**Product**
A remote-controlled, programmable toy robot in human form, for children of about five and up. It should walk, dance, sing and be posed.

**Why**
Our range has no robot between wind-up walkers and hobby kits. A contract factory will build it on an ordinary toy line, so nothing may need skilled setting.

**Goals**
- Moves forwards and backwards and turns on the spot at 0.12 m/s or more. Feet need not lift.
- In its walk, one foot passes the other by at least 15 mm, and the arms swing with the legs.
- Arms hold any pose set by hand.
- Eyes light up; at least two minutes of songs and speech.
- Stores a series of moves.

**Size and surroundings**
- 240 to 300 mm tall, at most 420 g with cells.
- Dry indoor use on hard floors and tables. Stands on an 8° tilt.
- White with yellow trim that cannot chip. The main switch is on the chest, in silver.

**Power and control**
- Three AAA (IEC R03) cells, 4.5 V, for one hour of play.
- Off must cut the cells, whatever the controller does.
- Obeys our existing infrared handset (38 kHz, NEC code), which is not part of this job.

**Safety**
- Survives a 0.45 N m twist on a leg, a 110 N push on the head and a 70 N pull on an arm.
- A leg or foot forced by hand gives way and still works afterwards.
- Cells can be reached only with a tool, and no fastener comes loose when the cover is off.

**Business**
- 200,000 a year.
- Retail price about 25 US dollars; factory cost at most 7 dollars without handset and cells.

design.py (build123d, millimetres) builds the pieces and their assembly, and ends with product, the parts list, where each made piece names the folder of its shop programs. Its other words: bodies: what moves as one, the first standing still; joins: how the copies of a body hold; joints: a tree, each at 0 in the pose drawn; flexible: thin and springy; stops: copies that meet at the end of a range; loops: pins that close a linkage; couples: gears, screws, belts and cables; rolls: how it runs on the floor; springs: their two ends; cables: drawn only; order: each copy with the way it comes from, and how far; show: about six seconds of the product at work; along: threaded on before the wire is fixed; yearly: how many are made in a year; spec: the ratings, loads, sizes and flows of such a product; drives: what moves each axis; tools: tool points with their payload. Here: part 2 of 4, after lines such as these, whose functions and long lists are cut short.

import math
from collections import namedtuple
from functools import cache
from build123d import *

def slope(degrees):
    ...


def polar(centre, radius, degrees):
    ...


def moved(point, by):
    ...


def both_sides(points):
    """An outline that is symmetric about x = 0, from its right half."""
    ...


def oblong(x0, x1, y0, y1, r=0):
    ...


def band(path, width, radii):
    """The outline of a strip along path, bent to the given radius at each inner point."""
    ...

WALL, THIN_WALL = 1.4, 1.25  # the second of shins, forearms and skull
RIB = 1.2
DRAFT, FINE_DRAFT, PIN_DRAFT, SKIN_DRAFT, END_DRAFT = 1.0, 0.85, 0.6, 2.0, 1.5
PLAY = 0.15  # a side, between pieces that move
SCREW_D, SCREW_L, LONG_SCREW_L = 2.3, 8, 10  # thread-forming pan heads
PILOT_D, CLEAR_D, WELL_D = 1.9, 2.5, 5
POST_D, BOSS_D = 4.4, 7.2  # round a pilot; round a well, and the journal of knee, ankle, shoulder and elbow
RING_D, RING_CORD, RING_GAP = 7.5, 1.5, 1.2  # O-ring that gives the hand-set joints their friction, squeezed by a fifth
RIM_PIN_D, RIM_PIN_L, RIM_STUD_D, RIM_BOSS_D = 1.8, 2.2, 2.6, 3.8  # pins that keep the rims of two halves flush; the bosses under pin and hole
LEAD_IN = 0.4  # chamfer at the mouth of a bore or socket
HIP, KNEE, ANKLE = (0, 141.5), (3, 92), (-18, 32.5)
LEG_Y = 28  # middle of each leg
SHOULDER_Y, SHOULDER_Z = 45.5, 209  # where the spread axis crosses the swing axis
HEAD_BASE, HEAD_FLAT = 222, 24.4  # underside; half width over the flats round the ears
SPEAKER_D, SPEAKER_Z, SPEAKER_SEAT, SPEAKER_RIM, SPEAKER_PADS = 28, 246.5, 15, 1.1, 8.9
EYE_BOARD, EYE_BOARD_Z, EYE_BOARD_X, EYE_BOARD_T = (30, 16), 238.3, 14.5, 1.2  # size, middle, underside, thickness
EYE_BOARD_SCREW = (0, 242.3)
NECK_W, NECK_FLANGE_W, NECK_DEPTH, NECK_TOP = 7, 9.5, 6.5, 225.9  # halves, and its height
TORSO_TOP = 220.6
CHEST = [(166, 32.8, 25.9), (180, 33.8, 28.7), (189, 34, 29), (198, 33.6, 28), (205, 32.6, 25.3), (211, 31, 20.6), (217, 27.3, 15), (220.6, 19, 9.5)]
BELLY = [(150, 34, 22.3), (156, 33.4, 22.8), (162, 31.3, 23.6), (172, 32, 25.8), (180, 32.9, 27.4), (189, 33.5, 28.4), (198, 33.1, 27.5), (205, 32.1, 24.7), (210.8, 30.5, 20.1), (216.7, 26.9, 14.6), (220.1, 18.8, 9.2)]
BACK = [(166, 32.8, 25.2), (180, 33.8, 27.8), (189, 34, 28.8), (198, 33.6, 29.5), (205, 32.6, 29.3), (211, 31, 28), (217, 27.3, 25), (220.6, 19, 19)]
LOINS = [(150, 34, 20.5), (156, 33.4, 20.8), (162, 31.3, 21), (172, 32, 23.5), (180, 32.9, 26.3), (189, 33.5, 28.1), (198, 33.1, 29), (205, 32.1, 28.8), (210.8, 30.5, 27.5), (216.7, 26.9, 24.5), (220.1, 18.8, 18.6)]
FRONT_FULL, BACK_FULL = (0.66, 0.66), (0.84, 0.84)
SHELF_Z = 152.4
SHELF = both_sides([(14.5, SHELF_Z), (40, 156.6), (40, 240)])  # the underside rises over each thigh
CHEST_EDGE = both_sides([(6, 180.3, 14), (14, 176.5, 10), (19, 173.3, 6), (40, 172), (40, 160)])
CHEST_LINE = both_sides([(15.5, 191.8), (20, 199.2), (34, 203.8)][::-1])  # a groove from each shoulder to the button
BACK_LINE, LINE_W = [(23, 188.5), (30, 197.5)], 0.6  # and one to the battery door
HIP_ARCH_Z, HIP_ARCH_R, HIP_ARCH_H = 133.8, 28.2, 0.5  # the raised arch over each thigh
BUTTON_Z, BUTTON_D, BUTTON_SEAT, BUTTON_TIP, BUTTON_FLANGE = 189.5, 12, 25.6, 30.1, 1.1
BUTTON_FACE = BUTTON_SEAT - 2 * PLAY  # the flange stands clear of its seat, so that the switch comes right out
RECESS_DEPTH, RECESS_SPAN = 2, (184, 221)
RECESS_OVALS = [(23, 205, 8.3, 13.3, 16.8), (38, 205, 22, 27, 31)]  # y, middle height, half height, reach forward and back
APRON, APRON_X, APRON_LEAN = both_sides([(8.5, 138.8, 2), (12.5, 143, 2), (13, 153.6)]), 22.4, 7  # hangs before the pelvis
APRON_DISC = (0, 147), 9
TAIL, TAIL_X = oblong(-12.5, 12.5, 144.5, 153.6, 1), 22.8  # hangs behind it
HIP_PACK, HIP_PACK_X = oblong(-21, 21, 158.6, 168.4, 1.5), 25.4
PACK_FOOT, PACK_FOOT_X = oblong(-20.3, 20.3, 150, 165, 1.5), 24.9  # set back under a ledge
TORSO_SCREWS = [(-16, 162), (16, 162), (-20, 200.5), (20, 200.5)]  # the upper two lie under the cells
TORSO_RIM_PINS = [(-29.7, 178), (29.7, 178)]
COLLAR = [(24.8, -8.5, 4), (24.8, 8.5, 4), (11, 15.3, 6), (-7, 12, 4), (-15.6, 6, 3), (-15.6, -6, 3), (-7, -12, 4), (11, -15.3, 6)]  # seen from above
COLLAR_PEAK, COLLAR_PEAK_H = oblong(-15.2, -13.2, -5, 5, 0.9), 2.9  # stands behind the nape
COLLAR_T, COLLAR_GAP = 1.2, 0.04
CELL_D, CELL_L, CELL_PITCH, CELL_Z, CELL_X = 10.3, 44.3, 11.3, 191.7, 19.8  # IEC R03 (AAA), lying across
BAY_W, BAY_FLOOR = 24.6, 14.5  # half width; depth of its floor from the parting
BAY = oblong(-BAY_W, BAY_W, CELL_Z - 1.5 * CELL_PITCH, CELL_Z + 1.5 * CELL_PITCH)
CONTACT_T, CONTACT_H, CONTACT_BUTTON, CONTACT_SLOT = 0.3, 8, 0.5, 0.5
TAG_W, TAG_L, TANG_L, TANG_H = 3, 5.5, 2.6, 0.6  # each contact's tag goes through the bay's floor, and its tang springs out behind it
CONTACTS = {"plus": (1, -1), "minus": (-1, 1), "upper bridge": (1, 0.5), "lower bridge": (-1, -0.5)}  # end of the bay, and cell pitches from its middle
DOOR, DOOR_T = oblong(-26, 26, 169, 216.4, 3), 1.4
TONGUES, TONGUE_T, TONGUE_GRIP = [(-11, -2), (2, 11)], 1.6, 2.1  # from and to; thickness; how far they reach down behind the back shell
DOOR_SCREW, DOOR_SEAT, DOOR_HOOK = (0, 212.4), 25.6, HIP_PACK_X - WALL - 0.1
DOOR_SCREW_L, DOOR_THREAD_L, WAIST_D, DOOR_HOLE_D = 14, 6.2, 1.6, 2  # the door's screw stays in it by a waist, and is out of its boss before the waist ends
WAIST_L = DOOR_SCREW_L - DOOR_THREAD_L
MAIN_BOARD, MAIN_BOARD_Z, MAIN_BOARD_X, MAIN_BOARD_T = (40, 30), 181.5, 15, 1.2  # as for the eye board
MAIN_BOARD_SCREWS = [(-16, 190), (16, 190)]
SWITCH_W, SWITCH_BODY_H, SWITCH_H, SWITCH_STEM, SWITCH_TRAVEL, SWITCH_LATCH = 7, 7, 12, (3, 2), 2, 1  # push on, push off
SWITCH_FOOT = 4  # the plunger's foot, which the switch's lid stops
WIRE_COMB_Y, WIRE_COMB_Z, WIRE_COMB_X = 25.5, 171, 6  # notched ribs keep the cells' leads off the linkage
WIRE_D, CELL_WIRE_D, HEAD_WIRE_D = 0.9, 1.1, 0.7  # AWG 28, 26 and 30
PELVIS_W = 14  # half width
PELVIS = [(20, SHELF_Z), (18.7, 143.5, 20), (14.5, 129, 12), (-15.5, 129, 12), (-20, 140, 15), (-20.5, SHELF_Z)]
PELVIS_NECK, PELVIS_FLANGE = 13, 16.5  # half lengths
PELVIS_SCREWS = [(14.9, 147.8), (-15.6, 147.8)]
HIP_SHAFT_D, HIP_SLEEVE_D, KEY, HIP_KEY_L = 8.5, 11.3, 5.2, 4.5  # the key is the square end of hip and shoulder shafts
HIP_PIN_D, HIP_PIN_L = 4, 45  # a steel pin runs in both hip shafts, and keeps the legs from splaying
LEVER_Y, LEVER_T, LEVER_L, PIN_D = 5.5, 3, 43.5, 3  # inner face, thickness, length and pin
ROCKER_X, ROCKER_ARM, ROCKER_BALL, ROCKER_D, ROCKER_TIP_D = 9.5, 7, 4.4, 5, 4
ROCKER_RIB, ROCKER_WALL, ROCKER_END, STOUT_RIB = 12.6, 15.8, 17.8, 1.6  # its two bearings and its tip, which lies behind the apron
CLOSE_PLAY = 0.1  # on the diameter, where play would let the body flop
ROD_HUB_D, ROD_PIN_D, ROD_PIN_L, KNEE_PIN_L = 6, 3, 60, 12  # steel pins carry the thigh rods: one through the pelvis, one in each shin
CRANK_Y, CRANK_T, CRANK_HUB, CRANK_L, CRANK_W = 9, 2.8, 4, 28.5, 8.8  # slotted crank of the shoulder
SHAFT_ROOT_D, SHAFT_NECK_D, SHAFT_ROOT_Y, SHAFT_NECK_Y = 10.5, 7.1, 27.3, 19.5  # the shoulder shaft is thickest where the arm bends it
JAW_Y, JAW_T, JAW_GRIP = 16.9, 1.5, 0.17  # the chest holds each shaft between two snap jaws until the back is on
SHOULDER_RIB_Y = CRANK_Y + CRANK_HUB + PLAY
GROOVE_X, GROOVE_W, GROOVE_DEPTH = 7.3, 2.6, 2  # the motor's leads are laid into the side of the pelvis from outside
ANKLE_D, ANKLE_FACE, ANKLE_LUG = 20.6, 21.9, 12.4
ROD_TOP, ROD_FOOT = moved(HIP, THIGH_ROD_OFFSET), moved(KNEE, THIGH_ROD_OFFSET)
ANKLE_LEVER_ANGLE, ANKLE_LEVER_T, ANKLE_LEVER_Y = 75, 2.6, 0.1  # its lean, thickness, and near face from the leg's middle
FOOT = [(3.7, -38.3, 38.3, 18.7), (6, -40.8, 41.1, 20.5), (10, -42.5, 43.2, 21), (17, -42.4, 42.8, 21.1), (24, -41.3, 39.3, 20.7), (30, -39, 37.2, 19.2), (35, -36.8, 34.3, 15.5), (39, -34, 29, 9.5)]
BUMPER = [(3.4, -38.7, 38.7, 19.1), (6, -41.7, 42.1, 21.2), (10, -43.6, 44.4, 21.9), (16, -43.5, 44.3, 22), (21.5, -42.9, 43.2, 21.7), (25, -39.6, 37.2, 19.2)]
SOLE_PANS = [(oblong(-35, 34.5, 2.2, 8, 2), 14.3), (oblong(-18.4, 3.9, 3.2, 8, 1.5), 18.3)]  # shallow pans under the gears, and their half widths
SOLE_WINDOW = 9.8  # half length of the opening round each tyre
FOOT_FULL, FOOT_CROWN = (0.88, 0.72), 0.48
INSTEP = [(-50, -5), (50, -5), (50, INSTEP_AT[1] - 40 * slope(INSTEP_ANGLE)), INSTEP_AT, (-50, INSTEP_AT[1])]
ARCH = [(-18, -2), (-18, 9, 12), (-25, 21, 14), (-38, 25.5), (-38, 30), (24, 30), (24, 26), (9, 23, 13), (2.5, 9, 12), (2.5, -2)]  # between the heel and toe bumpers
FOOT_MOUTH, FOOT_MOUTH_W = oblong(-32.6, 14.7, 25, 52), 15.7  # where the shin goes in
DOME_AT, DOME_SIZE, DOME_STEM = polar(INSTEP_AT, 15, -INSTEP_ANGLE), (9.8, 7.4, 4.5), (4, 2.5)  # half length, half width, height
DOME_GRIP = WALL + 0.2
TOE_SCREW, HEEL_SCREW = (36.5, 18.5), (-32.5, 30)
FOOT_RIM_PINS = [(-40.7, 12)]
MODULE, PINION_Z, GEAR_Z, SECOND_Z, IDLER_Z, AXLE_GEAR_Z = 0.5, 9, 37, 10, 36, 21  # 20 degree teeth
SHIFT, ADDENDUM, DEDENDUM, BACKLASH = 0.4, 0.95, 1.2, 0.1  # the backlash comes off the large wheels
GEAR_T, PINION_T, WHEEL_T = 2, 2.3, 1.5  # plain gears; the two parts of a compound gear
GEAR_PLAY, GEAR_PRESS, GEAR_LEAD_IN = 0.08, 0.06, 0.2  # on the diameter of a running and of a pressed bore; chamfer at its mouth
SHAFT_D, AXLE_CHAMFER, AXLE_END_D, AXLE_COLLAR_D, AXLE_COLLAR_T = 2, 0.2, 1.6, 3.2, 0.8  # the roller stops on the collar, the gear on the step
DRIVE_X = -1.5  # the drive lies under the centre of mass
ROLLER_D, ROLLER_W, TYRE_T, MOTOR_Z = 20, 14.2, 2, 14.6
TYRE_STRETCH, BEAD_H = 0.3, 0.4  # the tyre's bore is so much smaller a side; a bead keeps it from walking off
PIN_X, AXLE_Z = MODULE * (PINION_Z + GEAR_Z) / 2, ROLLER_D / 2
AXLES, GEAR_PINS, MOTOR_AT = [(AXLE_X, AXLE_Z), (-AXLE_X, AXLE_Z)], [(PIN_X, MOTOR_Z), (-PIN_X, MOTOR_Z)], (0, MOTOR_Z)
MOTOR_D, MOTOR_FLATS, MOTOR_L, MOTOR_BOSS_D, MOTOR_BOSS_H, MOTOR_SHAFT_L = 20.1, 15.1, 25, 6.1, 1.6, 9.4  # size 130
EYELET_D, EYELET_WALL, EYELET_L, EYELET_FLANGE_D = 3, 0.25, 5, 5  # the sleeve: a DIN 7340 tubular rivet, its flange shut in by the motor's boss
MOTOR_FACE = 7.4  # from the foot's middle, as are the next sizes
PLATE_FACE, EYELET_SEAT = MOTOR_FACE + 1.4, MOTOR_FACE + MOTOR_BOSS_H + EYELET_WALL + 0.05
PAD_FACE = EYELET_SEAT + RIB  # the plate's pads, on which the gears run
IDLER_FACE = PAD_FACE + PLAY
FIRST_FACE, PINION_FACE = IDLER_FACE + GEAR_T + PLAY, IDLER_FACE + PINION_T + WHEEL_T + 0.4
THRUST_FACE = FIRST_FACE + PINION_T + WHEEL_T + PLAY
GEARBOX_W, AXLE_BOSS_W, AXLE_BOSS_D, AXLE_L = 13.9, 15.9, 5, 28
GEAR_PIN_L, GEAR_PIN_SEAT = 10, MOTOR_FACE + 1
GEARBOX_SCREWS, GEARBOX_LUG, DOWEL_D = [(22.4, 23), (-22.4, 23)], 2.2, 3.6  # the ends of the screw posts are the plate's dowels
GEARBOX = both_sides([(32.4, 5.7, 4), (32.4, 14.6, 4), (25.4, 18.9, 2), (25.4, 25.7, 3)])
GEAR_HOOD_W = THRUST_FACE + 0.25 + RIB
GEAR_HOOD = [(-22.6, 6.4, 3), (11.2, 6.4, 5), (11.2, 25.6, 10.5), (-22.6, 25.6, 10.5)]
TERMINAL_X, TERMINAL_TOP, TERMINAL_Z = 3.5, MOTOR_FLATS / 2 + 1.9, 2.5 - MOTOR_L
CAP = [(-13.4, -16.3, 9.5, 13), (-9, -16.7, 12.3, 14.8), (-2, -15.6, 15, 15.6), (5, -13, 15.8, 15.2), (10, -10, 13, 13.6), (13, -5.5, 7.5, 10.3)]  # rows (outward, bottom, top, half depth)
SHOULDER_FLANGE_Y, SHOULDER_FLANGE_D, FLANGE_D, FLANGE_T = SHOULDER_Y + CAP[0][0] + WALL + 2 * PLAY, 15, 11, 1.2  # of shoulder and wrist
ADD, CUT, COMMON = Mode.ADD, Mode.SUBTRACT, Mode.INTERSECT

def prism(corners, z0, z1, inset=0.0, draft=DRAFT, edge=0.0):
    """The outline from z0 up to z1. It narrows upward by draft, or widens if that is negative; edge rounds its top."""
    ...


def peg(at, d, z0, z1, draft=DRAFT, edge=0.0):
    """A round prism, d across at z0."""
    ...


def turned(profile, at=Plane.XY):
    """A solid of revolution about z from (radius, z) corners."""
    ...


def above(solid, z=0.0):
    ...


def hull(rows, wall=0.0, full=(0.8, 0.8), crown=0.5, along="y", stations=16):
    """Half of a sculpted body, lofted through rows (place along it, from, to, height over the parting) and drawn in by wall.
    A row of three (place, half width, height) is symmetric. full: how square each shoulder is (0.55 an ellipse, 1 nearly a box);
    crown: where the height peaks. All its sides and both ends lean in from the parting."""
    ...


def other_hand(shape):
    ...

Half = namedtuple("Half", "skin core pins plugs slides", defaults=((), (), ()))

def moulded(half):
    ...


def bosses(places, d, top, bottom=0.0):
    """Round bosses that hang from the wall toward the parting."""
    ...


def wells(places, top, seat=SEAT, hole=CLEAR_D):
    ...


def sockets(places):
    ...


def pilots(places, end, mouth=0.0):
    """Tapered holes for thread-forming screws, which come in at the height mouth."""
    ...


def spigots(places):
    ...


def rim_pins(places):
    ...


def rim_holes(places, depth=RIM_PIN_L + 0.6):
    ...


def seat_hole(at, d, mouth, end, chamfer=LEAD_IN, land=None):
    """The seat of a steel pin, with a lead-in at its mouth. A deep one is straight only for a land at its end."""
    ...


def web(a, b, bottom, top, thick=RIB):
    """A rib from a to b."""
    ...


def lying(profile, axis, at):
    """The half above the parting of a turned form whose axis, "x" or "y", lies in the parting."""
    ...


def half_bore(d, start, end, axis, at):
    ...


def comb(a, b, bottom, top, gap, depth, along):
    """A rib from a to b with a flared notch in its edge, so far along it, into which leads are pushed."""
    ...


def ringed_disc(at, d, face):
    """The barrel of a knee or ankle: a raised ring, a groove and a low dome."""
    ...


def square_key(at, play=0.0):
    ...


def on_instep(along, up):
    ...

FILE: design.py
@cache
def foot_form(wall):
    with BuildPart() as form:
        upper = hull(FOOT, max(wall - 0.1, 0), FOOT_FULL, FOOT_CROWN)
        add(upper)
        add(prism(INSTEP, 0, 30, wall), mode=COMMON)
        add([prism(pan, 0, wide - wall, max(wall - 0.1, 0)) for pan, wide in SOLE_PANS])
        if wall:
            stem, axles = DOME_STEM[0] + PLAY, [moved(at, (DRIVE_X, 0)) for at in AXLES]
            add(hull(BUMPER, wall, FOOT_FULL, FOOT_CROWN, stations=12) - prism(ARCH, -1, 30, -wall, -DRAFT))  # the bumpers are hollow too
            add(peg(ANKLE, ANKLE_D - 2 * wall, 0, ANKLE_FACE - 1.8))
            add(prism(FOOT_MOUTH, 0, FOOT_MOUTH_W, edge=7) - peg(ANKLE, ANKLE_D + 0.3, ANKLE_LUG + RING_GAP, 18, -DRAFT))
            add([prism(oblong(x - SOLE_WINDOW, x + SOLE_WINDOW, 0, 6), 0, ROLLER_W / 2 + 0.6) for x, z in axles])
            add(prism([on_instep(-stem, 1), on_instep(stem, 1), on_instep(stem, -3), on_instep(-stem, -3)], 0, DOME_STEM[1] + PLAY))
            add([*bosses([ANKLE], BOSS_D, 22), *bosses(axles, AXLE_BOSS_D + 2.6, 22, GEARBOX_W + 0.05)], mode=CUT)
            add([*(web(ANKLE, polar(ANKLE, ANKLE_D / 2 - 0.5, a), ANKLE_LUG + PLAY, 22) for a in (30, 90, 150)), *bosses(FOOT_RIM_PINS, RIM_BOSS_D, 22)], mode=CUT)  # the ribs tie the ankle's journal to its barrel
            add([peg(at, AXLE_BOSS_D + 0.1, GEARBOX_W, AXLE_BOSS_W + 0.2, 0) for at in axles])  # the gearbox hangs in these by its axle bosses
            add([peg(at, AXLE_BOSS_D - 1, GEARBOX_W, 22) & upper for at in axles])
            add(prism(oblong(DRIVE_X + GEAR_HOOD[0][0] - 0.25, DRIVE_X - 18, AXLE_Z - 4.2, AXLE_Z + 4.2), GEARBOX_W - 1, GEAR_HOOD_W + 0.1))
        else:
            add(hull(BUMPER, 0, FOOT_FULL, FOOT_CROWN, stations=12) - prism(ARCH, -1, 30, draft=-DRAFT))
            add(ringed_disc(ANKLE, ANKLE_D, ANKLE_FACE))
    return form.part


FOOT_SCREWS = [ANKLE, HEEL_SCREW, TOE_SCREW]


@cache
def foot_outer():
    with BuildPart() as core:
        add(foot_form(WALL))
        add(bosses([HEEL_SCREW, TOE_SCREW], POST_D, 22), mode=CUT)
        add(web(moved(HEEL_SCREW, (0, 3.4)), moved(HEEL_SCREW, (0, -3.4)), ANKLE_LEVER_Y + ANKLE_LEVER_T, 22), mode=CUT)  # shoulder for the ankle lever
        add([*pilots([ANKLE], 18.3), *pilots([HEEL_SCREW], 11), *pilots([TOE_SCREW], 12)])
    return Half(foot_form(0), core.part, [*spigots(FOOT_SCREWS), *rim_pins(FOOT_RIM_PINS)])


@cache
def foot_inner():
    with BuildPart() as skin:
        add(foot_form(0))
        add(wells(FOOT_SCREWS, 24), mode=CUT)
    with BuildPart() as core:
        add(foot_form(WALL))
        add(bosses([HEEL_SCREW, TOE_SCREW], BOSS_D, 22), mode=CUT)
        add([*sockets(FOOT_SCREWS), *rim_holes(FOOT_RIM_PINS, 6)])
    return Half(skin.part, core.part)


@cache
def make_right_foot_outer():
    return moulded(foot_outer())


@cache
def make_left_foot_inner():
    return moulded(foot_inner())


def make_left_foot_outer():
    return other_hand(make_right_foot_outer())


def make_right_foot_inner():
    return other_hand(make_left_foot_inner())


def make_toe_dome():
    long, wide, high = DOME_SIZE
    grip = DOME_GRIP
    with BuildPart() as dome:
        for rise in (0, 0.2, 0.42, 0.62, 0.8, 0.93, 1):
            with BuildSketch(Plane.XY.offset(rise * high)):
                size = math.sqrt(1 - 0.2 * rise - 0.79 * rise ** 2)
                Ellipse(long * size, wide * size)
        loft()
        add(prism(oblong(-DOME_STEM[0], DOME_STEM[0], -DOME_STEM[1], DOME_STEM[1]), -grip, 0, draft=0))
        add(prism(oblong(-DOME_STEM[0] - 1.3, DOME_STEM[0] + 1.3, -DOME_STEM[1] - 1.3, DOME_STEM[1] + 1.3, 1), -grip - RIB, -grip, draft=0))  # caught under the instep
        add(prism(oblong(-DOME_STEM[0], DOME_STEM[0], -DOME_STEM[1], DOME_STEM[1], 1.6), -grip - RIB, high - 2, RIB), mode=CUT)
    return dome.part


# ---------------------------------------------------------------- gearbox; z runs across the foot, from its middle
def teeth(count, shift):
    """An involute spur gear's outline, with a tooth on +x."""
    pitch, angle = MODULE * count / 2, math.radians(20)
    base, tip, root = pitch * math.cos(angle), pitch + MODULE * (ADDENDUM + shift), pitch - MODULE * (DEDENDUM - shift)
    thick = MODULE * (math.pi / 2 + 2 * shift * math.tan(angle)) - (BACKLASH if shift < 0 else 0)
    involute = lambda a: math.tan(a) - a
    half = lambda r: math.degrees(thick / (2 * pitch) + involute(angle) - involute(math.acos(min(base / r, 1))))
    start = max(base, root)
    with BuildSketch() as wheel:
        with BuildLine():
            for k in range(count):
                spot = lambda r, side, tooth=k: polar((0, 0), r, 360 * tooth / count + side * half(r))
                for side in (-1, 1):
                    ThreePointArc(*(spot(r, side) for r in (start, (start + tip) / 2, tip)))
                    if root < base:
                        Line(spot(root, side), spot(base, side))
                Line(spot(tip, -1), spot(tip, 1))
                Line(spot(root, 1), spot(root, -1, k + 1))
        make_face()
    return wheel.sketch


def make_motor_pinion():
    """Its bore is blind, and stops on the end of the motor shaft."""
    depth = MOTOR_FACE + MOTOR_SHAFT_L - PINION_FACE
    with BuildPart() as pinion:
        extrude(teeth(PINION_Z, SHIFT), depth + 0.8)
        add(seat_hole((0, 0), SHAFT_D - GEAR_PRESS, 0, depth, GEAR_LEAD_IN), mode=CUT)
    return pinion.part


def compound_gear(count, journal):
    with BuildPart() as gear:
        extrude(teeth(count, SHIFT), PINION_T)
        extrude(teeth(GEAR_Z, -SHIFT).moved(Pos(0, 0, PINION_T)), WHEEL_T)
        add(seat_hole((0, 0), journal + GEAR_PLAY, 0, PINION_T + WHEEL_T, GEAR_LEAD_IN), mode=CUT)
    return gear.part


def make_compound_gear():
    return compound_gear(PINION_Z, SHAFT_D)


def make_second_gear():
    return compound_gear(SECOND_Z, EYELET_D)


def make_idler_gear():
    with BuildPart() as gear:
        extrude(teeth(IDLER_Z, -SHIFT), GEAR_T)
        add(seat_hole((0, 0), SHAFT_D + GEAR_PLAY, 0, GEAR_T, GEAR_LEAD_IN), mode=CUT)
        add(turned([(2.4, GEAR_T - 0.8), (7, GEAR_T - 0.8), (7.1, 3), (2.3, 3)]), mode=CUT)  # leaves a web between hub and rim
    return gear.part


def make_axle_gear():
    with BuildPart() as gear:
        extrude(teeth(AXLE_GEAR_Z, SHIFT), GEAR_T)
        add(seat_hole((0, 0), AXLE_END_D - GEAR_PRESS, 0, GEAR_T, GEAR_LEAD_IN / 2), mode=CUT)  # pressed on the axle's knurl
    return gear.part


def make_roller():
    rim, half, lean = ROLLER_D / 2 - TYRE_T, ROLLER_W / 2, ROLLER_W / 2 * slope(FINE_DRAFT)
    side = [(rim + BEAD_H, 0.5), (rim, 0.9), (rim - lean, half - 0.4), (rim - 0.4, half), (rim - RIB, half), (rim - RIB - lean, 0.7), (2.2 + lean, 0.7), (2.2, half), (SHAFT_D / 2 + 0.2, half), (SHAFT_D / 2 - 0.015, half - 0.3)]
    with BuildPart() as roller:
        with BuildSketch(Plane.XZ):
            Polygon(*[(r, -z) for r, z in reversed(side)], *side, align=None)
        revolve(axis=Axis.Z)
    return roller.part


def make_tyre():
    bore = ROLLER_D / 2 - TYRE_T - TYRE_STRETCH
    with BuildPart() as tyre:
        Cylinder(ROLLER_D / 2, ROLLER_W - 0.6)
        fillet(tyre.edges().filter_by(GeomType.CIRCLE), 0.8)
        Hole(bore)  # as moulded; it is stretched over the roller, and the tread is drawn as fitted
        add(turned([(0, -1), (bore, -1), (bore + BEAD_H, -0.6), (bore + BEAD_H, 0.6), (bore, 1), (0, 1)]), mode=CUT)
    return tyre.part


def axle_profile():
    end, r, c, collar = IDLER_FACE + GEAR_T, SHAFT_D / 2, AXLE_CHAMFER, -ROLLER_W / 2
    return [(0, end - AXLE_L), (r - c, end - AXLE_L), (r, end - AXLE_L + c), (r, collar - AXLE_COLLAR_T), (AXLE_COLLAR_D / 2, collar - AXLE_COLLAR_T), (AXLE_COLLAR_D / 2, collar), (r, collar),
            (r, IDLER_FACE), (AXLE_END_D / 2, IDLER_FACE), (AXLE_END_D / 2, end - c), (AXLE_END_D / 2 - c, end), (0, end)]


def make_axle():
    """The knurls that are rolled under roller and gear are drawn smooth"""
    with BuildPart() as axle:
        with BuildSketch(Plane.XZ):
            Polygon(*axle_profile(), align=None)
        revolve(axis=Axis.Z)
    return axle.part


def motor_section(grow, z0, z1, draft):
    """The motor's round with its two flats, larger by grow."""
    reach = MOTOR_FLATS / 2 + grow
    return peg(MOTOR_AT, MOTOR_D + 2 * grow, z0, z1, draft) & prism(oblong(-15, 15, MOTOR_Z - reach, MOTOR_Z + reach), z0, z1, draft=draft)


def motor_pocket():
    """Room for the motor, and a way for its terminals."""
    rear = MOTOR_FACE - MOTOR_L
    return motor_section(0.05, rear, MOTOR_FACE + 1, -FINE_DRAFT) + prism(oblong(-5.3, 5.3, MOTOR_Z + 5, MOTOR_Z + 13), rear, MOTOR_FACE + 1, draft=-FINE_DRAFT)


def make_gearbox_case():
    """Holds the motor and the far ends of the axles. Its mould parts at the side plate."""
    plate, rear, dowel = WALL - GEARBOX_W, MOTOR_FACE - MOTOR_L, PLATE_FACE - 0.2
    with BuildPart() as case:
        add(motor_section(RIB, rear - RIB, plate, -FINE_DRAFT))
        fillet(case.faces().sort_by(Axis.Z)[0].edges(), 0.8)
        add([prism(GEARBOX, -GEARBOX_W, plate, draft=-DRAFT), motor_section(1.75, plate, MOTOR_FACE, FINE_DRAFT)])
        add([peg(at, POST_D + 0.8, plate, MOTOR_FACE, PIN_DRAFT) for at in GEARBOX_SCREWS] + [peg(at, DOWEL_D, MOTOR_FACE, dowel, 0, 0.3) for at in GEARBOX_SCREWS])
        add([peg(at, AXLE_BOSS_D, plate, -ROLLER_W / 2 - AXLE_COLLAR_T - PLAY) for at in AXLES] + [peg(at, AXLE_BOSS_D - 0.05, -AXLE_BOSS_W, plate, -FINE_DRAFT) for at in AXLES])
        add([prism(oblong(s * 12.6, s * 19.6, 8.2, 19.5, 2), -GEARBOX_W - 1, plate + 1, draft=0) for s in (-1, 1)], mode=CUT)
        add([motor_pocket(), peg(MOTOR_AT, MOTOR_BOSS_D + 0.2, rear - 2, rear + 1, 0)], mode=CUT)
        add([peg(at, SHAFT_D + PLAY, *ends, draft) for at in AXLES for ends, draft in (((plate, 0), -FINE_DRAFT), ((-AXLE_BOSS_W, plate), 0))], mode=CUT)
        add(pilots(GEARBOX_SCREWS, MOTOR_FACE - 7.4, dowel) + [peg(at, 2.4, -GEARBOX_W, MOTOR_FACE - 9, FINE_DRAFT) for at in GEARBOX_SCREWS], mode=CUT)
    return case.part


@cache
def gearbox_plate():
    """Carries the sleeve, both gear pins and the near ends of the axles, so that one moulding sets every centre distance."""
    with BuildPart() as skin:
        add([prism(GEARBOX, MOTOR_FACE, PLATE_FACE), peg(MOTOR_AT, MOTOR_BOSS_D + 2.6, PLATE_FACE, PAD_FACE), *(peg(at, AXLE_BOSS_D, PLATE_FACE, PAD_FACE) for at in GEAR_PINS + AXLES)])
        add([seat_hole(at, SHAFT_D - 0.03, PAD_FACE, GEAR_PIN_SEAT, GEAR_LEAD_IN) for at in GEAR_PINS], mode=CUT)
    holes = [seat_hole(MOTOR_AT, MOTOR_BOSS_D + 0.05, MOTOR_FACE, EYELET_SEAT, 0.3) + peg(MOTOR_AT, EYELET_D - 0.04, EYELET_SEAT, PAD_FACE, 0),
             *(seat_hole(at, SHAFT_D + CLOSE_PLAY, MOTOR_FACE, PAD_FACE, 0.3) for at in AXLES), *(seat_hole(at, DOWEL_D + 0.05, MOTOR_FACE, PLATE_FACE, GEAR_LEAD_IN) for at in GEARBOX_SCREWS)]
    return Half(skin.part, Compound(holes))


def make_gearbox_plate():
    return moulded(gearbox_plate())


@cache
def gearbox_cover():
    """Drawn from the plate's face; the two gear pins are its dowels."""
    low, high, head = GEARBOX_W - PLATE_FACE, GEAR_HOOD_W - PLATE_FACE, WELL_D / 2 - 0.1
    pin_end, thrust = GEAR_PIN_SEAT + GEAR_PIN_L + 0.1 - PLATE_FACE, THRUST_FACE - PLATE_FACE
    with BuildPart() as skin:
        add([prism(GEARBOX, 0, low), prism(GEAR_HOOD, 0, high, edge=1.2), peg(GEAR_PINS[0], 7, 0, high - 0.1)])
        add([peg(at, AXLE_BOSS_D, 0, AXLE_BOSS_W - PLATE_FACE) for at in AXLES] + [peg(at, 4.2, 0, pin_end + 0.9) for at in GEAR_PINS])
        add([prism(oblong(x - math.copysign(head, x), x + math.copysign(5, x), z - head, z + 5, head), GEARBOX_LUG, high + 1, draft=-DRAFT) for x, z in GEARBOX_SCREWS], mode=CUT)  # room for the screws' heads
        add([peg(at, CLEAR_D, -1, high, 0) for at in GEARBOX_SCREWS], mode=CUT)
    with BuildPart() as core:
        room = MODULE * (GEAR_Z + 2 * (ADDENDUM - SHIFT)) + 0.8
        add([peg(at, room, 0, low - RIB) for at in GEAR_PINS] + [peg(at, MODULE * (AXLE_GEAR_Z + 2 * (ADDENDUM + SHIFT)) + 0.8, 0, low - RIB) for at in AXLES])
        add([peg(at, room + 0.1, 0, high - RIB) for at in (MOTOR_AT, GEAR_PINS[1])])
        add([prism(oblong(-28.5, 28.5, 3, 11), 0, low - RIB), prism(oblong(-33.5, 33.5, 3, 8), 0, low - RIB), prism(oblong(-17, 7, 3, 11), 0, high - RIB), peg(GEAR_PINS[0], 4.6, 0, high - RIB)])  # the sole closes it from below
        add(bosses(GEAR_PINS[1:], 4.2, high, thrust), mode=CUT)  # takes the first gear's thrust
        add([seat_hole(at, SHAFT_D + 0.04, mouth, pin_end) for at, mouth in zip(GEAR_PINS, (high - RIB, thrust))])
        add([peg(at, AXLE_BOSS_D - 2.2, 0, high, FINE_DRAFT) for at in AXLES] + [peg(MOTOR_AT, MODULE * (PINION_Z + 2 * (ADDENDUM + SHIFT)) + 1, 0, high + 0.5)])  # clear of the axles and the motor's pinion
    return Half(skin.part, core.part)


def make_gearbox_cover():
    return moulded(gearbox_cover())


# ---------------------------------------------------------------- bought parts
def make_motor():
    with BuildPart() as motor:
        with BuildSketch():
            Circle(MOTOR_D / 2)
            Rectangle(MOTOR_D + 1, MOTOR_FLATS, mode=COMMON)
        extrude(amount=-MOTOR_L)
        fillet(motor.faces().sort_by(Axis.Z)[-1].edges(), 0.5)
        add(peg((0, 0), MOTOR_BOSS_D, -MOTOR_L - 1.5, MOTOR_BOSS_H, 0))  # both bearings
        with Locations(*[(s * TERMINAL_X, TERMINAL_TOP - 1, TERMINAL_Z) for s in (-1, 1)]):
            Box(1.6, 2, 0.4)
        add(peg((0, 0), SHAFT_D + 0.04, -2.6, 2, 0), mode=CUT)
    return motor.part


def make_motor_shaft():
    with BuildPart() as shaft:
        add(peg((0, 0), SHAFT_D, -2.5, MOTOR_SHAFT_L, 0))
        chamfer(shaft.edges().group_by(Axis.Z)[-1], 0.2)
    return shaft.part


def make_motor_capacitor():
    with BuildPart() as capacitor:
        with Locations((0, 0, 3.6)):
            Box(4, 2, 3.2)
            with Locations((0, 0, -1.2)):
                Box(2 * TERMINAL_X, 0.5, 0.5)
        with Locations(*[(s * TERMINAL_X, 0, 1.325) for s in (-1, 1)]):
            Box(0.5, 0.5, 2.65)
    return capacitor.part


def steel_pin(d, length):
    with BuildPart() as pin:
        Cylinder(d / 2, length, align=(Align.CENTER, Align.CENTER, Align.MIN))
        chamfer(pin.edges().filter_by(GeomType.CIRCLE), d / 10)
    return pin.part


def make_gear_pin():
    return steel_pin(SHAFT_D, GEAR_PIN_L)


def make_hip_pin():
    return steel_pin(HIP_PIN_D, HIP_PIN_L)


def make_rod_pin():
    return steel_pin(ROD_PIN_D, ROD_PIN_L)


def make_knee_pin():
    return steel_pin(ROD_PIN_D, KNEE_PIN_L)


def make_gear_sleeve():
    r, bore = EYELET_D / 2, EYELET_D / 2 - EYELET_WALL
    with BuildPart() as sleeve:
        with BuildSketch(Plane.XZ):
            Polygon((bore, -EYELET_WALL), (EYELET_FLANGE_D / 2, -EYELET_WALL), (EYELET_FLANGE_D / 2, 0), (r, 0), (r, EYELET_L), (bore, EYELET_L), align=None)
        revolve(axis=Axis.Z)
    return sleeve.part


def make_screw(length=SCREW_L):
    with BuildPart() as screw:
        with BuildSketch(Plane.XZ):
            Polygon((0, -length), (0.25, -length), (SCREW_D / 2, 1.84 - length), (SCREW_D / 2, 0), (2.2, 0), (2.2, 1.1), (1.45, 1.9), (0, 1.9), align=None)
        revolve(axis=Axis.Z)
        with Locations((0, 0, 1.9)):
            for angle in (0, 90):
                Box(2.3, 0.5, 1.8, rotation=(0, 0, angle), mode=CUT)  # cross recess
    return screw.part


def make_long_screw():
    return make_screw(LONG_SCREW_L)


def make_door_screw():
    with BuildPart() as screw:
        add(make_screw(DOOR_SCREW_L))
        add(turned([(WAIST_D / 2, 0), (SCREW_D, 0), (SCREW_D, -WAIST_L), (WAIST_D / 2, -WAIST_L)]), mode=CUT)
    return screw.part


def make_friction_ring():
    with BuildPart() as ring:
        Torus((RING_D + RING_CORD) / 2, RING_CORD / 2)
    return ring.part


def make_cell():
    r = CELL_D / 2
    with BuildPart() as cell:
        with BuildSketch(Plane.XZ):
            Polygon((0, 0), (r - 0.4, 0), (r, 0.5), (r, CELL_L - 1.7), (r - 0.4, CELL_L - 1.2), (1.85, CELL_L - 1.2), (1.85, CELL_L), (0, CELL_L), align=None)
        revolve(axis=Axis.Z)
    return cell.part

def battery_contact(poles):
    """A plate on z = 0 with a button for each plus pole and a conical spring, at its fitted length, for each minus pole; y runs out of the bay."""
    spring, span = 2 * (BAY_W - CONTACT_T) - CELL_L - CONTACT_BUTTON, len(poles) * CELL_PITCH - RIB - 0.2
    foot, tip = BAY_FLOOR - CELL_X, BAY_FLOOR - CELL_X - RIB - 0.1
    with BuildPart() as contact:
        with Locations((0, foot + CONTACT_H / 2, CONTACT_T / 2)):
            Box(span, CONTACT_H, CONTACT_T)
        with Locations((0, foot - TAG_L / 2, CONTACT_T / 2)):
            Box(TAG_W, TAG_L, CONTACT_T)
        with Locations((0, tip - TANG_L / 2, 0)):
            Box(TAG_W / 2, TANG_L, 1, mode=CUT)
        with BuildSketch(Plane.YZ):  # the tang is lanced out of the tag
            Polygon((tip - TANG_L, 0), (tip, -TANG_H), (tip, CONTACT_T - TANG_H), (tip - TANG_L, CONTACT_T), align=None)
        extrude(amount=TAG_W / 4 - 0.05, both=True)
        for k, pole in enumerate(poles):
            at = Pos((k - (len(poles) - 1) / 2) * CELL_PITCH, 0, CONTACT_T)
            add(turned([(0, 0), (2, 0), (1.6, CONTACT_BUTTON), (0, CONTACT_BUTTON)] if pole == "+" else [(2.1, 0), (2.6, 0), (1.8, spring), (1.3, spring)], at))
    return contact.part


def make_upper_bridge():
    return battery_contact("+-")


def make_lower_bridge():
    return battery_contact("-+")


def make_plus_contact():
    return battery_contact("+")


def make_minus_contact():
    return battery_contact("-")


def make_speaker_basket():
    """The rim's front lies on z = 0 and the sound goes to +z."""
    r = SPEAKER_D / 2
    with BuildPart() as basket:
        with BuildSketch(Plane.XZ):
            Polygon((0, -5), (6.75, -5), (6.75, -3.1), (11.4, -3.1), (11.7, -SPEAKER_RIM), (r, -SPEAKER_RIM), (r, 0), (r - 2, 0), (r - 2, -0.6), (11.2, -0.6), (11, -2.6), (0, -2.6), align=None)
        revolve(axis=Axis.Z)
        with PolarLocations(SPEAKER_PADS, 6):
            Cylinder(1.1, 10, mode=CUT)
        with Locations((0, -SPEAKER_PADS, -3.4)):
            Box(5, 3.6, 0.6)  # solder pads
    return basket.part


def make_speaker_cone():
    with BuildPart() as cone:
        with BuildSketch(Plane.XZ):
            line = [(0, -0.9), (3, -1.3), (4.9, -2), (9.3, -0.6), (11.98, -0.6)]
            Polygon(*line, *[(r, z + 0.25) for r, z in reversed(line)], align=None)
        revolve(axis=Axis.Z)
    return cone.part


def make_switch_body():
    with BuildPart() as body:
        with BuildSketch():
            RectangleRounded(SWITCH_W, SWITCH_W, 0.8)
        extrude(amount=SWITCH_BODY_H)
        with Locations((0, 0, 0.15)):
            with GridLocations(SWITCH_W + 1, 4, 2, 2):
                Box(2, 0.7, 0.3)
        with Locations((0, 0, SWITCH_BODY_H)):
            Box(SWITCH_STEM[0] + 0.1, SWITCH_STEM[1] + 0.1, 2 * (SWITCH_BODY_H - 1), mode=CUT)
        with Locations((0, 0, SWITCH_BODY_H / 2)):
            Box(SWITCH_FOOT + 0.1, SWITCH_FOOT + 0.1, SWITCH_BODY_H - 2, mode=CUT)
    return body.part


def make_switch_plunger():
    with BuildPart() as plunger:
        with BuildSketch(Plane.XY.offset(1 + SWITCH_TRAVEL)):
            Rectangle(*SWITCH_STEM)
        extrude(amount=SWITCH_H - 1 - SWITCH_TRAVEL)
        chamfer(plunger.edges().group_by(Axis.Z)[-1], 0.3)
        with BuildSketch(Plane.XY.offset(1 + SWITCH_TRAVEL)):
            Rectangle(SWITCH_FOOT, SWITCH_FOOT)
        extrude(amount=SWITCH_BODY_H - 2 - SWITCH_TRAVEL)
    return plunger.part


# ---------------------------------------------------------------- pelvis and linkage
@cache
def pelvis_form(wall):
    floor, bearing = SHELF_Z + WALL + 2 * PLAY, LEVER_Y + LEVER_T + PLAY
    groove = oblong(GROOVE_X - GROOVE_W / 2, GROOVE_X + GROOVE_W / 2, 125, 162)
    with BuildPart() as form:
        add(prism(PELVIS, 0, PELVIS_W - wall, wall, FINE_DRAFT))
        if wall:
            add(prism(oblong(-PELVIS_NECK, PELVIS_NECK, 145, 160), 0, PELVIS_W - wall, wall, FINE_DRAFT))
            add([*bosses([HIP], HIP_SLEEVE_D, PELVIS_W, bearing), *(web(at, (math.copysign(22, at[0]), at[1]), 0, PELVIS_W, 2.8) for at in PELVIS_SCREWS)], mode=CUT)
            add([prism(oblong(x0, x1, HIP[1] - 4, 147), 0, PELVIS_W, draft=-PIN_DRAFT) for x0, x1 in ((ROCKER_RIB, ROCKER_RIB + STOUT_RIB), (ROCKER_WALL, 23))], mode=CUT)  # the rocker's bearings
            add([*bosses([ROD_TOP], ROD_HUB_D + 0.4, PELVIS_W, bearing), web((-22, ROD_TOP[1]), (-4.8, ROD_TOP[1]), bearing + 0.4, PELVIS_W)], mode=CUT)  # the rod pin's seat
            add(prism(groove, PELVIS_W - GROOVE_DEPTH - RIB, PELVIS_W, -RIB, -DRAFT), mode=CUT)
            add([half_bore(d + CLOSE_PLAY, x0, x1, "x", (0, HIP[1])) for d, x0, x1 in ((ROCKER_D, ROCKER_RIB - 1, ROCKER_WALL - 0.5), (ROCKER_TIP_D, ROCKER_WALL - 1, ROCKER_END + 2))])
            add([peg(HIP, HIP_SHAFT_D + PLAY, LEVER_Y + LEVER_T, PELVIS_W + 1, FINE_DRAFT), peg(HIP, HIP_SHAFT_D + PLAY + 2 * LEAD_IN, bearing, bearing + 1, 45)])
        else:
            add([prism(oblong(-PELVIS_NECK, PELVIS_NECK, 150, floor + 0.5), 0, PELVIS_W, draft=FINE_DRAFT), prism(oblong(-PELVIS_FLANGE, PELVIS_FLANGE, floor, floor + 1.6), 0, PELVIS_W, draft=FINE_DRAFT)])
            add([prism(groove, PELVIS_W - GROOVE_DEPTH, PELVIS_W + 1, draft=-DRAFT), seat_hole(ROD_TOP, ROD_PIN_D - 0.04, PELVIS_W, bearing - 1, 0.3)], mode=CUT)
    return form.part


@cache
def pelvis_posts():
    with BuildPart() as core:
        add(pelvis_form(WALL))
        add(bosses(PELVIS_SCREWS, POST_D, PELVIS_W), mode=CUT)
        add(pilots(PELVIS_SCREWS, 12))
    return Half(pelvis_form(0), core.part, spigots(PELVIS_SCREWS))


@cache
def pelvis_wells():
    with BuildPart() as skin:
        add(pelvis_form(0))
        add(wells(PELVIS_SCREWS, PELVIS_W + 1), mode=CUT)
    with BuildPart() as core:
        add(pelvis_form(WALL))
        add(bosses(PELVIS_SCREWS, BOSS_D, PELVIS_W), mode=CUT)
        add(sockets(PELVIS_SCREWS))
        add(half_bore(ROCKER_D + 1.3, ROCKER_RIB + STOUT_RIB + 0.05, ROCKER_WALL - 0.05, "x", (0, HIP[1])))  # for the rocker's collar
    return Half(skin.part, core.part)


def make_right_pelvis():
    return moulded(pelvis_posts())


def make_left_pelvis():
    return other_hand(moulded(pelvis_wells()))


@cache
def hip_lever():
    """Hip shaft, fork for the rocker and lever for the shoulder in one; drawn about the hip axis from the lever's inner face."""
    end, jaw = LEG_Y + HIP_KEY_L - LEVER_Y, (ROCKER_BALL + CLOSE_PLAY) / 2
    prong = [(0, jaw + 2.8), (ROCKER_X - 3, jaw + 3, 3), (ROCKER_X + 2, jaw + 1.5, 1), (ROCKER_X + 2, jaw), (ROCKER_X - 2.8, jaw, 1)]
    fork = prong + [(p[0], -p[1], *p[2:]) for p in reversed(prong)]
    with BuildPart() as skin:
        add([peg((0, 0), HIP_SLEEVE_D + 0.3, 0, LEVER_T), prism(both_sides([(4, 0), (2.8, LEVER_L + 2.8, 2.7)]), 0, LEVER_T), prism(fork, 0, LEVER_T, draft=0)])
        add([peg((0, 0), HIP_SHAFT_D, LEVER_T, end - HIP_KEY_L - 0.2, FINE_DRAFT, LEAD_IN), prism(square_key((0, 0)), end - HIP_KEY_L - 0.2, end, draft=FINE_DRAFT, edge=LEAD_IN)])
        add(peg((0, LEVER_L), PIN_D + 0.05, LEVER_T, LEVER_T + CRANK_T + 1.2, FINE_DRAFT, 0.4))
        add(pilots([(0, 0)], end - 8.2, end), mode=CUT)
    return Half(skin.part, seat_hole((0, 0), HIP_PIN_D + CLOSE_PLAY, 0, HIP_PIN_L / 2 + 0.3 - LEVER_Y, land=8))


def make_right_hip_lever():
    return moulded(hip_lever())


def make_left_hip_lever():
    return other_hand(make_right_hip_lever())


def make_rocker():
    """Makes one thigh swing back as the other swings forward. Its axis is x, measured from the hip."""
    r, tip, collar = ROCKER_D / 2, ROCKER_TIP_D / 2, (ROCKER_WALL - 0.25, ROCKER_RIB + STOUT_RIB + 0.25)
    with BuildPart() as rocker:
        with BuildSketch():
            Polygon((ROCKER_X - r, 0), (ROCKER_END, 0), (ROCKER_END, tip), (collar[0], tip), (collar[0], r + 0.45), (collar[1], r + 0.45), (collar[1], r), (ROCKER_X - r, r), align=None)
        revolve(axis=Axis.X)
        with Locations((ROCKER_X, 0, 0)):
            for way in (90, -90):
                Cone(r - 0.15, 1.5, ROCKER_ARM, rotation=(way, 0, 0), align=(Align.CENTER, Align.CENTER, Align.MIN))
            with Locations((0, ROCKER_ARM, 0), (0, -ROCKER_ARM, 0)):
                Sphere(ROCKER_BALL / 2, rotation=(90, 0, 0))
    return rocker.part


def make_shoulder_crank():
    """Drawn about the shoulder axis; the hip lever's pin runs in its slot."""
    slot = PIN_D / 2 + 0.1
    top = LEVER_L + HIP[1] - SHOULDER_Z + 2.2
    with BuildPart() as crank:
        add([peg((0, 0), 10, 0, CRANK_HUB), prism(both_sides([(CRANK_W / 2, 0), (CRANK_W / 2, top, 8), (slot + 1.7, -CRANK_L, 1.2), (slot, -CRANK_L, 0.4), (slot, top, 1.4)]), 0, CRANK_T, draft=0)])
        add([prism(square_key((0, 0), 0.05), WALL - 0.1, CRANK_HUB + 1, draft=-FINE_DRAFT), prism(square_key((0, 0), 0.05), CRANK_HUB - LEAD_IN, CRANK_HUB + 0.1, draft=-45), peg((0, 0), CLEAR_D, -1, 2, 0)], mode=CUT)
    return crank.part


def make_shoulder_shaft():
    """Drawn inward from the flange that lies in the shoulder cap; the friction ring on its outer tip is the clutch."""
    root, neck, hub, end = (SHOULDER_FLANGE_Y - y for y in (SHAFT_ROOT_Y, SHAFT_NECK_Y, CRANK_Y + CRANK_HUB, CRANK_Y + WALL - 0.1))
    tip, lean = -FLANGE_T - 1.9, root * slope(PIN_DRAFT)
    with BuildPart() as shaft:
        with BuildSketch(Plane.XZ):
            Polygon((2.55, tip), (RING_D / 2 - 0.3, tip), (RING_D / 2, tip + 0.3), (RING_D / 2, -FLANGE_T), (SHOULDER_FLANGE_D / 2, -FLANGE_T), (SHOULDER_FLANGE_D / 2, 0), (SHAFT_ROOT_D / 2, 0), (SHAFT_ROOT_D / 2 - lean, root),
                    (SHAFT_NECK_D / 2, neck), (SHAFT_NECK_D / 2 - lean, hub), (0, hub), (0, end - 9), (1.8, end - 9), (2.45, root), align=None)
        revolve(axis=Axis.Z)
        add(prism(square_key((0, 0)), hub, end, draft=FINE_DRAFT, edge=LEAD_IN))
        add(pilots([(0, 0)], end - 7.6, end), mode=CUT)
    return shaft.part


# ---------------------------------------------------------------- torso; x runs across it
def shoulder_pad(side):
    """The cap turns against it."""
    return half_bore(SHAFT_ROOT_D + 3.6, *sorted((side * 22, side * (SHOULDER_Y + CAP[0][0] - PLAY))), "x", (0, SHOULDER_Z))


def shoulder_recess(side, reach, floor):
    """The oval dish round a shoulder; reach picks the front (3) or the back (4) of RECESS_OVALS."""
    ovals = [Wire([Edge.make_ellipse(o[reach], o[2], Plane((side * o[0], o[1], 0), x_dir=(0, 0, -1), z_dir=(1, 0, 0)))]) for o in RECESS_OVALS]
    return above(Solid.make_loft(ovals, True)).cut(floor, shoulder_pad(side))


def torso_half(skin, core, rows, full, reach, flange=()):
    """What front and back share: neck, shoulder dishes and bearings, and the slot for the pelvis. flange: the one that holds the head down."""
    floor = hull(rows, RECESS_DEPTH, full)
    slides = [shoulder_recess(s, reach, floor) for s in (-1, 1)]
    behind, rib = hull(rows, RECESS_DEPTH + RIB, full), SHOULDER_RIB_Y + WALL / 2
    with BuildPart() as outside:
        add(skin)
        add([prism(oblong(-w, w, z0, z1), 0, NECK_DEPTH) for w, z0, z1 in ((NECK_FLANGE_W, 219.5, HEAD_BASE - CLOSE_PLAY), (NECK_W, 219.5, NECK_TOP), *flange)])
        add([shoulder_pad(s) for s in (-1, 1)])
        add(slides, mode=CUT)
    with BuildPart() as inside:
        add(core)
        add([prism(oblong(s * 21.5, s * 40, *RECESS_SPAN), -1, 35, draft=-DRAFT) - behind for s in (-1, 1)], mode=CUT)
        add([prism(band([(s * y, z) for y, z in ((rib, 221), (rib, SHOULDER_Z - 7), (TORSO_SCREWS[-1][0], SHOULDER_Z - 7))], WALL, [0, WALL, 0]), 0, 32, draft=-PIN_DRAFT) for s in (-1, 1)], mode=CUT)  # inner bearing, tied to the screw post
        add([prism(oblong(s * (NECK_W - 1), s * rib, 217.8, 222), 0, 20, draft=-PIN_DRAFT) for s in (-1, 1)], mode=CUT)  # the neck stands on these haunches
        add([half_bore(d, *sorted((s * a, s * b)), "x", (0, SHOULDER_Z)) for s in (-1, 1) for d, a, b in ((SHAFT_NECK_D + 0.05, 12, 15.5), (SHAFT_ROOT_D + PLAY, 21, 33))])
        add(prism(oblong(-NECK_W, NECK_W, 214, 228), 0, NECK_DEPTH - WALL, WALL))
        add(prism(oblong(-PELVIS_W - 0.25, PELVIS_W + 0.25, SHELF_Z - 1, SHELF_Z + 4), 0, PELVIS_NECK + PLAY, draft=FINE_DRAFT))
    return outside.part, inside.part, slides


def hanging(corners, inset, depth, lean):
    """A tab under the torso, up to a face that leans back toward its lower end."""
    return prism(corners, 0, 30, inset).split(Plane((0, SHELF_Z, depth), z_dir=(0, -slope(lean), 1)), Keep.BOTTOM)


def under_tab(depth, lean):
    return hanging(oblong(-PELVIS_W, PELVIS_W, 136, SHELF_Z + 0.45), 0, depth - WALL, lean)


def hip_arches(rows, full):
    drums = [lying([(0, s * 19), (HIP_ARCH_R, s * 19), (HIP_ARCH_R, s * 40), (0, s * 40)], "x", (0, HIP_ARCH_Z)) for s in (-1, 1)]
    proud = hull(rows[:4], -HIP_ARCH_H, full, stations=6)
    return [proud & drum for drum in drums]


def snap_rib(side):
    """A seat for the shoulder shaft, tied to the rib under it."""
    (a, b), r = sorted((side * JAW_Y, side * (JAW_Y + WALL))), SHAFT_NECK_D / 2 + 0.05
    rib = prism(oblong(a, b, SHOULDER_Z - r - JAW_T, SHOULDER_Z + r + JAW_T), 0, 30, draft=-PIN_DRAFT) + prism(oblong(a, b, SHOULDER_Z - 7, SHOULDER_Z - r), 4, 30, draft=-PIN_DRAFT)
    return rib - half_bore(2 * r, a - 1, b + 1, "x", (0, SHOULDER_Z))


def snap_jaws(side):
    """They stand out from that seat; each is bent aside by JAW_GRIP, a strain of 1.3 %, and the pair holds with 4 N."""
    r, throat = SHAFT_NECK_D / 2 + 0.05, SHAFT_NECK_D / 2 - JAW_GRIP
    jaw = [(r, 0), (throat, -1.7), (throat + 0.5, -2.7), (throat + JAW_T - 0.1, -2.7), (throat + JAW_T, -1.7), (r + JAW_T, 0)]
    return [Solid.extrude(Face(Wire.make_polygon([(side * JAW_Y, SHOULDER_Z + up * z, depth) for z, depth in jaw])), (side * WALL, 0, 0)) for up in (-1, 1)]


@cache
def torso_front():
    line = prism(band(CHEST_LINE, LINE_W, [2] * len(CHEST_LINE)), 5, 35, draft=-PIN_DRAFT / 2)
    with BuildPart() as outer:
        add(hull(BELLY, 0, FRONT_FULL, stations=20))
        add(hull(CHEST, 0, FRONT_FULL).cut(prism(CHEST_EDGE, -1, 40, draft=-DRAFT), line))
        add(hip_arches(BELLY, FRONT_FULL))
        add(prism(SHELF, 0, 40), mode=COMMON)
        add([hanging(APRON, 0, APRON_X, APRON_LEAN), peg(*APRON_DISC, 20, APRON_X, 8)])
    skin, core, slides = torso_half(outer.part, hull(BELLY, WALL - 0.2, FRONT_FULL, stations=20) & prism(SHELF, 0, 40, WALL), CHEST, FRONT_FULL, 3, [(NECK_FLANGE_W, HEAD_BASE + WALL + 0.25, NECK_TOP)])
    board = MAIN_BOARD_X + MAIN_BOARD_T
    with BuildPart() as outside:
        add(skin)
        add(peg((0, BUTTON_Z), BUTTON_D + 2 * PLAY, BUTTON_SEAT - 1, 32, -DRAFT), mode=CUT)
    with BuildPart() as inside:
        add(core)
        add(under_tab(APRON_X, APRON_LEAN))
        add([*bosses(TORSO_SCREWS, POST_D, 30), *bosses(MAIN_BOARD_SCREWS, POST_D + 0.4, 30, board), *bosses([(0, BUTTON_Z)], BUTTON_D + 3, 30, BUTTON_SEAT)], mode=CUT)
        add([*bosses(TORSO_RIM_PINS, RIM_STUD_D, 30), *(snap_rib(s) for s in (-1, 1)), comb((WIRE_COMB_Y - 3, WIRE_COMB_Z), (WIRE_COMB_Y + 8, WIRE_COMB_Z), WIRE_COMB_X, 30, CELL_WIRE_D, 5, 3)], mode=CUT)
        add([*pilots(TORSO_SCREWS, 18), *pilots(MAIN_BOARD_SCREWS, board + 7.6, board)])
    return Half(outside.part, inside.part, [*spigots(TORSO_SCREWS), *rim_pins(TORSO_RIM_PINS), *snap_jaws(-1), *snap_jaws(1)], (), slides)


def contact_ribs():
    """Each end of the bay has a bridge and a single contact, which slide in behind the lips of three ribs."""
    face, slot, wall, stem, lip = BAY_W - CONTACT_SLOT - 1, BAY_W - CONTACT_SLOT, BAY_W + 0.6, RIB / 2, RIB / 2 + 1.1
    tee = [(face, -lip), (slot, -lip), (slot, -stem), (wall, -stem), (wall, stem), (slot, stem), (slot, lip), (face, lip)]
    return [prism([(s * y, CELL_Z + s * k * CELL_PITCH + z) for y, z in tee], BAY_FLOOR - 0.5, BAY_FLOOR + CONTACT_H, draft=PIN_DRAFT) for s in (-1, 1) for k in (-1.5, -0.5, 1.5)]


@cache
def torso_back():
    lines = [prism(band([(s * y, z) for y, z in BACK_LINE], LINE_W, [0, 0]), 5, 35, draft=-PIN_DRAFT / 2) for s in (-1, 1)]
    windows, bay_wall = [(a - 0.3, b + 0.3) for a, b in TONGUES], BAY[0][1] - RIB
    counterbore, tip = DOOR_SEAT + WALL - WAIST_L + 0.1, DOOR_SEAT + WALL - DOOR_SCREW_L
    with BuildPart() as outer:
        add(hull(LOINS, 0, BACK_FULL, stations=20))
        add(hull(BACK, 0, BACK_FULL).cut(prism(oblong(-40, 40, 160, 172.3), -1, 40, draft=-DRAFT), *lines))
        add([prism(HIP_PACK, 0, HIP_PACK_X, edge=0.6), prism(PACK_FOOT, 0, PACK_FOOT_X, edge=1), *hip_arches(LOINS, BACK_FULL)])
        add(prism(SHELF, 0, 40), mode=COMMON)
        add(hanging(TAIL, 0, TAIL_X, 4))
    with BuildPart() as room:
        add([hull(LOINS, WALL - 0.2, BACK_FULL, stations=20), prism(HIP_PACK, 0, HIP_PACK_X - WALL, WALL), prism(PACK_FOOT, 0, PACK_FOOT_X - WALL, WALL)])
        add(prism(SHELF, 0, 40, WALL), mode=COMMON)
    skin, core, slides = torso_half(outer.part, room.part, BACK, BACK_FULL, 4)
    with BuildPart() as outside:
        add(skin)
        add(prism(BAY, BAY_FLOOR, 34, draft=-FINE_DRAFT).cut(*contact_ribs()), mode=CUT)
        add([*wells(TORSO_SCREWS, 34), peg(DOOR_SCREW, BOSS_D + 0.4, DOOR_SEAT, 34, -DRAFT), peg(DOOR_SCREW, CLEAR_D, counterbore, DOOR_SEAT + 1, -PIN_DRAFT), *pilots([DOOR_SCREW], tip - 0.6, counterbore)], mode=CUT)
        add([prism(oblong(a, b, HIP_PACK[2][1] - 0.4, bay_wall - 0.3), 19, 34, draft=-DRAFT) for a, b in windows], mode=CUT)  # for the door's tongues
        add([prism(oblong(end * (BAY_W - RIB + 0.1), end * (BAY_W - 0.01), CELL_Z + k * CELL_PITCH - TAG_W / 2 - 0.2, CELL_Z + k * CELL_PITCH + TAG_W / 2 + 0.2), BAY_FLOOR - 2.5, BAY_FLOOR + 0.5, draft=0)
             for end, k in CONTACTS.values()], mode=CUT)  # for the contacts' tags
    with BuildPart() as inside:
        add(core)
        add([under_tab(TAIL_X, 4), *(prism(oblong(a - 0.2, b + 0.2, 164, HIP_PACK[2][1] + 1), 15, HIP_PACK_X - WALL) for a, b in windows)])
        add([prism(BAY, BAY_FLOOR - RIB, 34, -RIB, -FINE_DRAFT), *bosses(TORSO_SCREWS, BOSS_D, 32), *bosses(TORSO_RIM_PINS, RIM_BOSS_D, 30)], mode=CUT)
        add([*bosses([DOOR_SCREW], BOSS_D + 2.8, 32, DOOR_SEAT - RIB), *bosses([DOOR_SCREW], POST_D + 0.6, 32, tip - 0.6 - RIB), web(DOOR_SCREW, (0, CELL_Z + 1.5 * CELL_PITCH), BAY_FLOOR - 1, 32, 3)], mode=CUT)
        add([web((s * (PELVIS_W - 1), SHELF_Z + 1.1), (s * (PELVIS_W - 1), 163), PELVIS_FLANGE + 0.7, 30) for s in (-1, 1)], mode=CUT)  # carry the back onto the pelvis
        add([comb((0, WIRE_COMB_Z - 3), (0, bay_wall + 0.5), BAY_FLOOR - 1, 30, CELL_WIRE_D, 4, 3), comb((3 - WIRE_COMB_Y, WIRE_COMB_Z), (-WIRE_COMB_Y - 8, WIRE_COMB_Z), WIRE_COMB_X, 30, CELL_WIRE_D, 5, 3)], mode=CUT)
        add([*sockets(TORSO_SCREWS), *rim_holes(TORSO_RIM_PINS, 5)])
    return Half(outside.part, inside.part, (), (), slides)


def make_torso_front():
    return moulded(torso_front())


def make_torso_back():
    return moulded(torso_back())


@cache
def battery_door():
    edge, hook, end = DOOR[0][1], DOOR_HOOK, HIP_PACK[2][1] - TONGUE_GRIP
    tongues = [prism(oblong(a, b, edge, edge + TONGUE_T), hook - TONGUE_T, hook + 2.4, draft=0) + prism(oblong(a, b, end, edge + TONGUE_T), hook - TONGUE_T, hook, draft=0) for a, b in TONGUES]
    well = wells([DOOR_SCREW], 34, DOOR_SEAT + WALL, DOOR_HOLE_D)
    with BuildPart() as skin:
        add(hull(BACK, -0.1 - DOOR_T, BACK_FULL))
        add(prism(DOOR, 0, 34, -0.3), mode=COMMON)
        add(well, mode=CUT)
    with BuildPart() as core:
        add(hull(BACK, -0.1, BACK_FULL))
        add(bosses([DOOR_SCREW], BOSS_D, 32, DOOR_SEAT), mode=CUT)
        add([web((s * BAY_W / 2, CELL_Z - 14), (s * BAY_W / 2, CELL_Z + 14), CELL_X + CELL_D / 2 + 0.4, 32, 1) for s in (-1, 1)], mode=CUT)  # keep the cells down
    return Half(skin.part, core.part, tongues, [prism(oblong(a, b, end, edge), hook, 30, draft=0) for a, b in TONGUES])


def make_battery_door():
    return moulded(battery_door())


@cache
def collar():
    """Lies on the chest round the neck; drawn upright, from the torso's top."""
    upright = Location(Plane((0, 0, -TORSO_TOP), (0, 1, 0), (1, 0, 0)))
    form = lambda grow: (upright * hull(CHEST, -grow, FRONT_FULL)).fuse(Solid.make_box(20, 40, 30 + grow, Plane((-20, -20, -30))))
    with BuildPart() as skin:
        add(form(COLLAR_T))
        add(prism(COLLAR, -18, 6, -0.3), mode=COMMON)
        add(prism(COLLAR_PEAK, COLLAR_T - 0.3, COLLAR_PEAK_H, draft=10, edge=0.4))
        add(prism(oblong(-NECK_DEPTH, NECK_DEPTH, -NECK_FLANGE_W, NECK_FLANGE_W), -2, 4, -0.1, -DRAFT), mode=CUT)
    return Half(skin.part, form(COLLAR_GAP))


def make_collar():
    return moulded(collar())


def make_chest_button():
    """Drawn from the face of its flange; it is pressed on the switch's stem."""
    r, high, stem = BUTTON_D / 2, BUTTON_TIP - BUTTON_FACE, MAIN_BOARD_X + MAIN_BOARD_T + SWITCH_H - BUTTON_FACE
    with BuildPart() as button:
        with BuildSketch(Plane.XZ):
            with BuildLine():
                Polyline((r - 1.7, high - 0.7), (r - 1.5, high - 1), (r - 1.1, high - 0.6), (r - 0.5, high - 0.6), (r - 0.05, high - 1.1), (r, 0), (r + 1.1, 0), (r + 1.1, -BUTTON_FLANGE), (r - 1.1, -BUTTON_FLANGE), (r - 1.2, high - 2),
                         (2.9, high - 1.8), (2.8, stem - 2.4), (0, stem - 2.4), (0, high))
                TangentArc((0, high), (r - 1.7, high - 0.7), tangent=(1, 0))
            make_face()
        revolve(axis=Axis.Z)
        with Locations((0, 0, stem - 2)):
            Box(SWITCH_STEM[0] - 0.04, SWITCH_STEM[1] - 0.04, 4, mode=CUT)
    return button.part


def circuit_board(size, thickness, holes):
    with BuildPart() as board:
        with BuildSketch():
            RectangleRounded(*size, 2)
            with Locations(*holes):
                Circle(CLEAR_D / 2, mode=CUT)
        extrude(amount=thickness)
    return board.part


def make_main_board():
    return circuit_board(MAIN_BOARD, MAIN_BOARD_T, [moved(at, (0, -MAIN_BOARD_Z)) for at in MAIN_BOARD_SCREWS])


def make_eye_board():
    return circuit_board(EYE_BOARD, EYE_BOARD_T, [moved(EYE_BOARD_SCREW, (0, -EYE_BOARD_Z))])


# ---------------------------------------------------------------- head; x runs across it
def between_ears(wall):
    return prism(oblong(-HEAD_FLAT, HEAD_FLAT, 200, 290), 0, 40, wall, END_DRAFT)
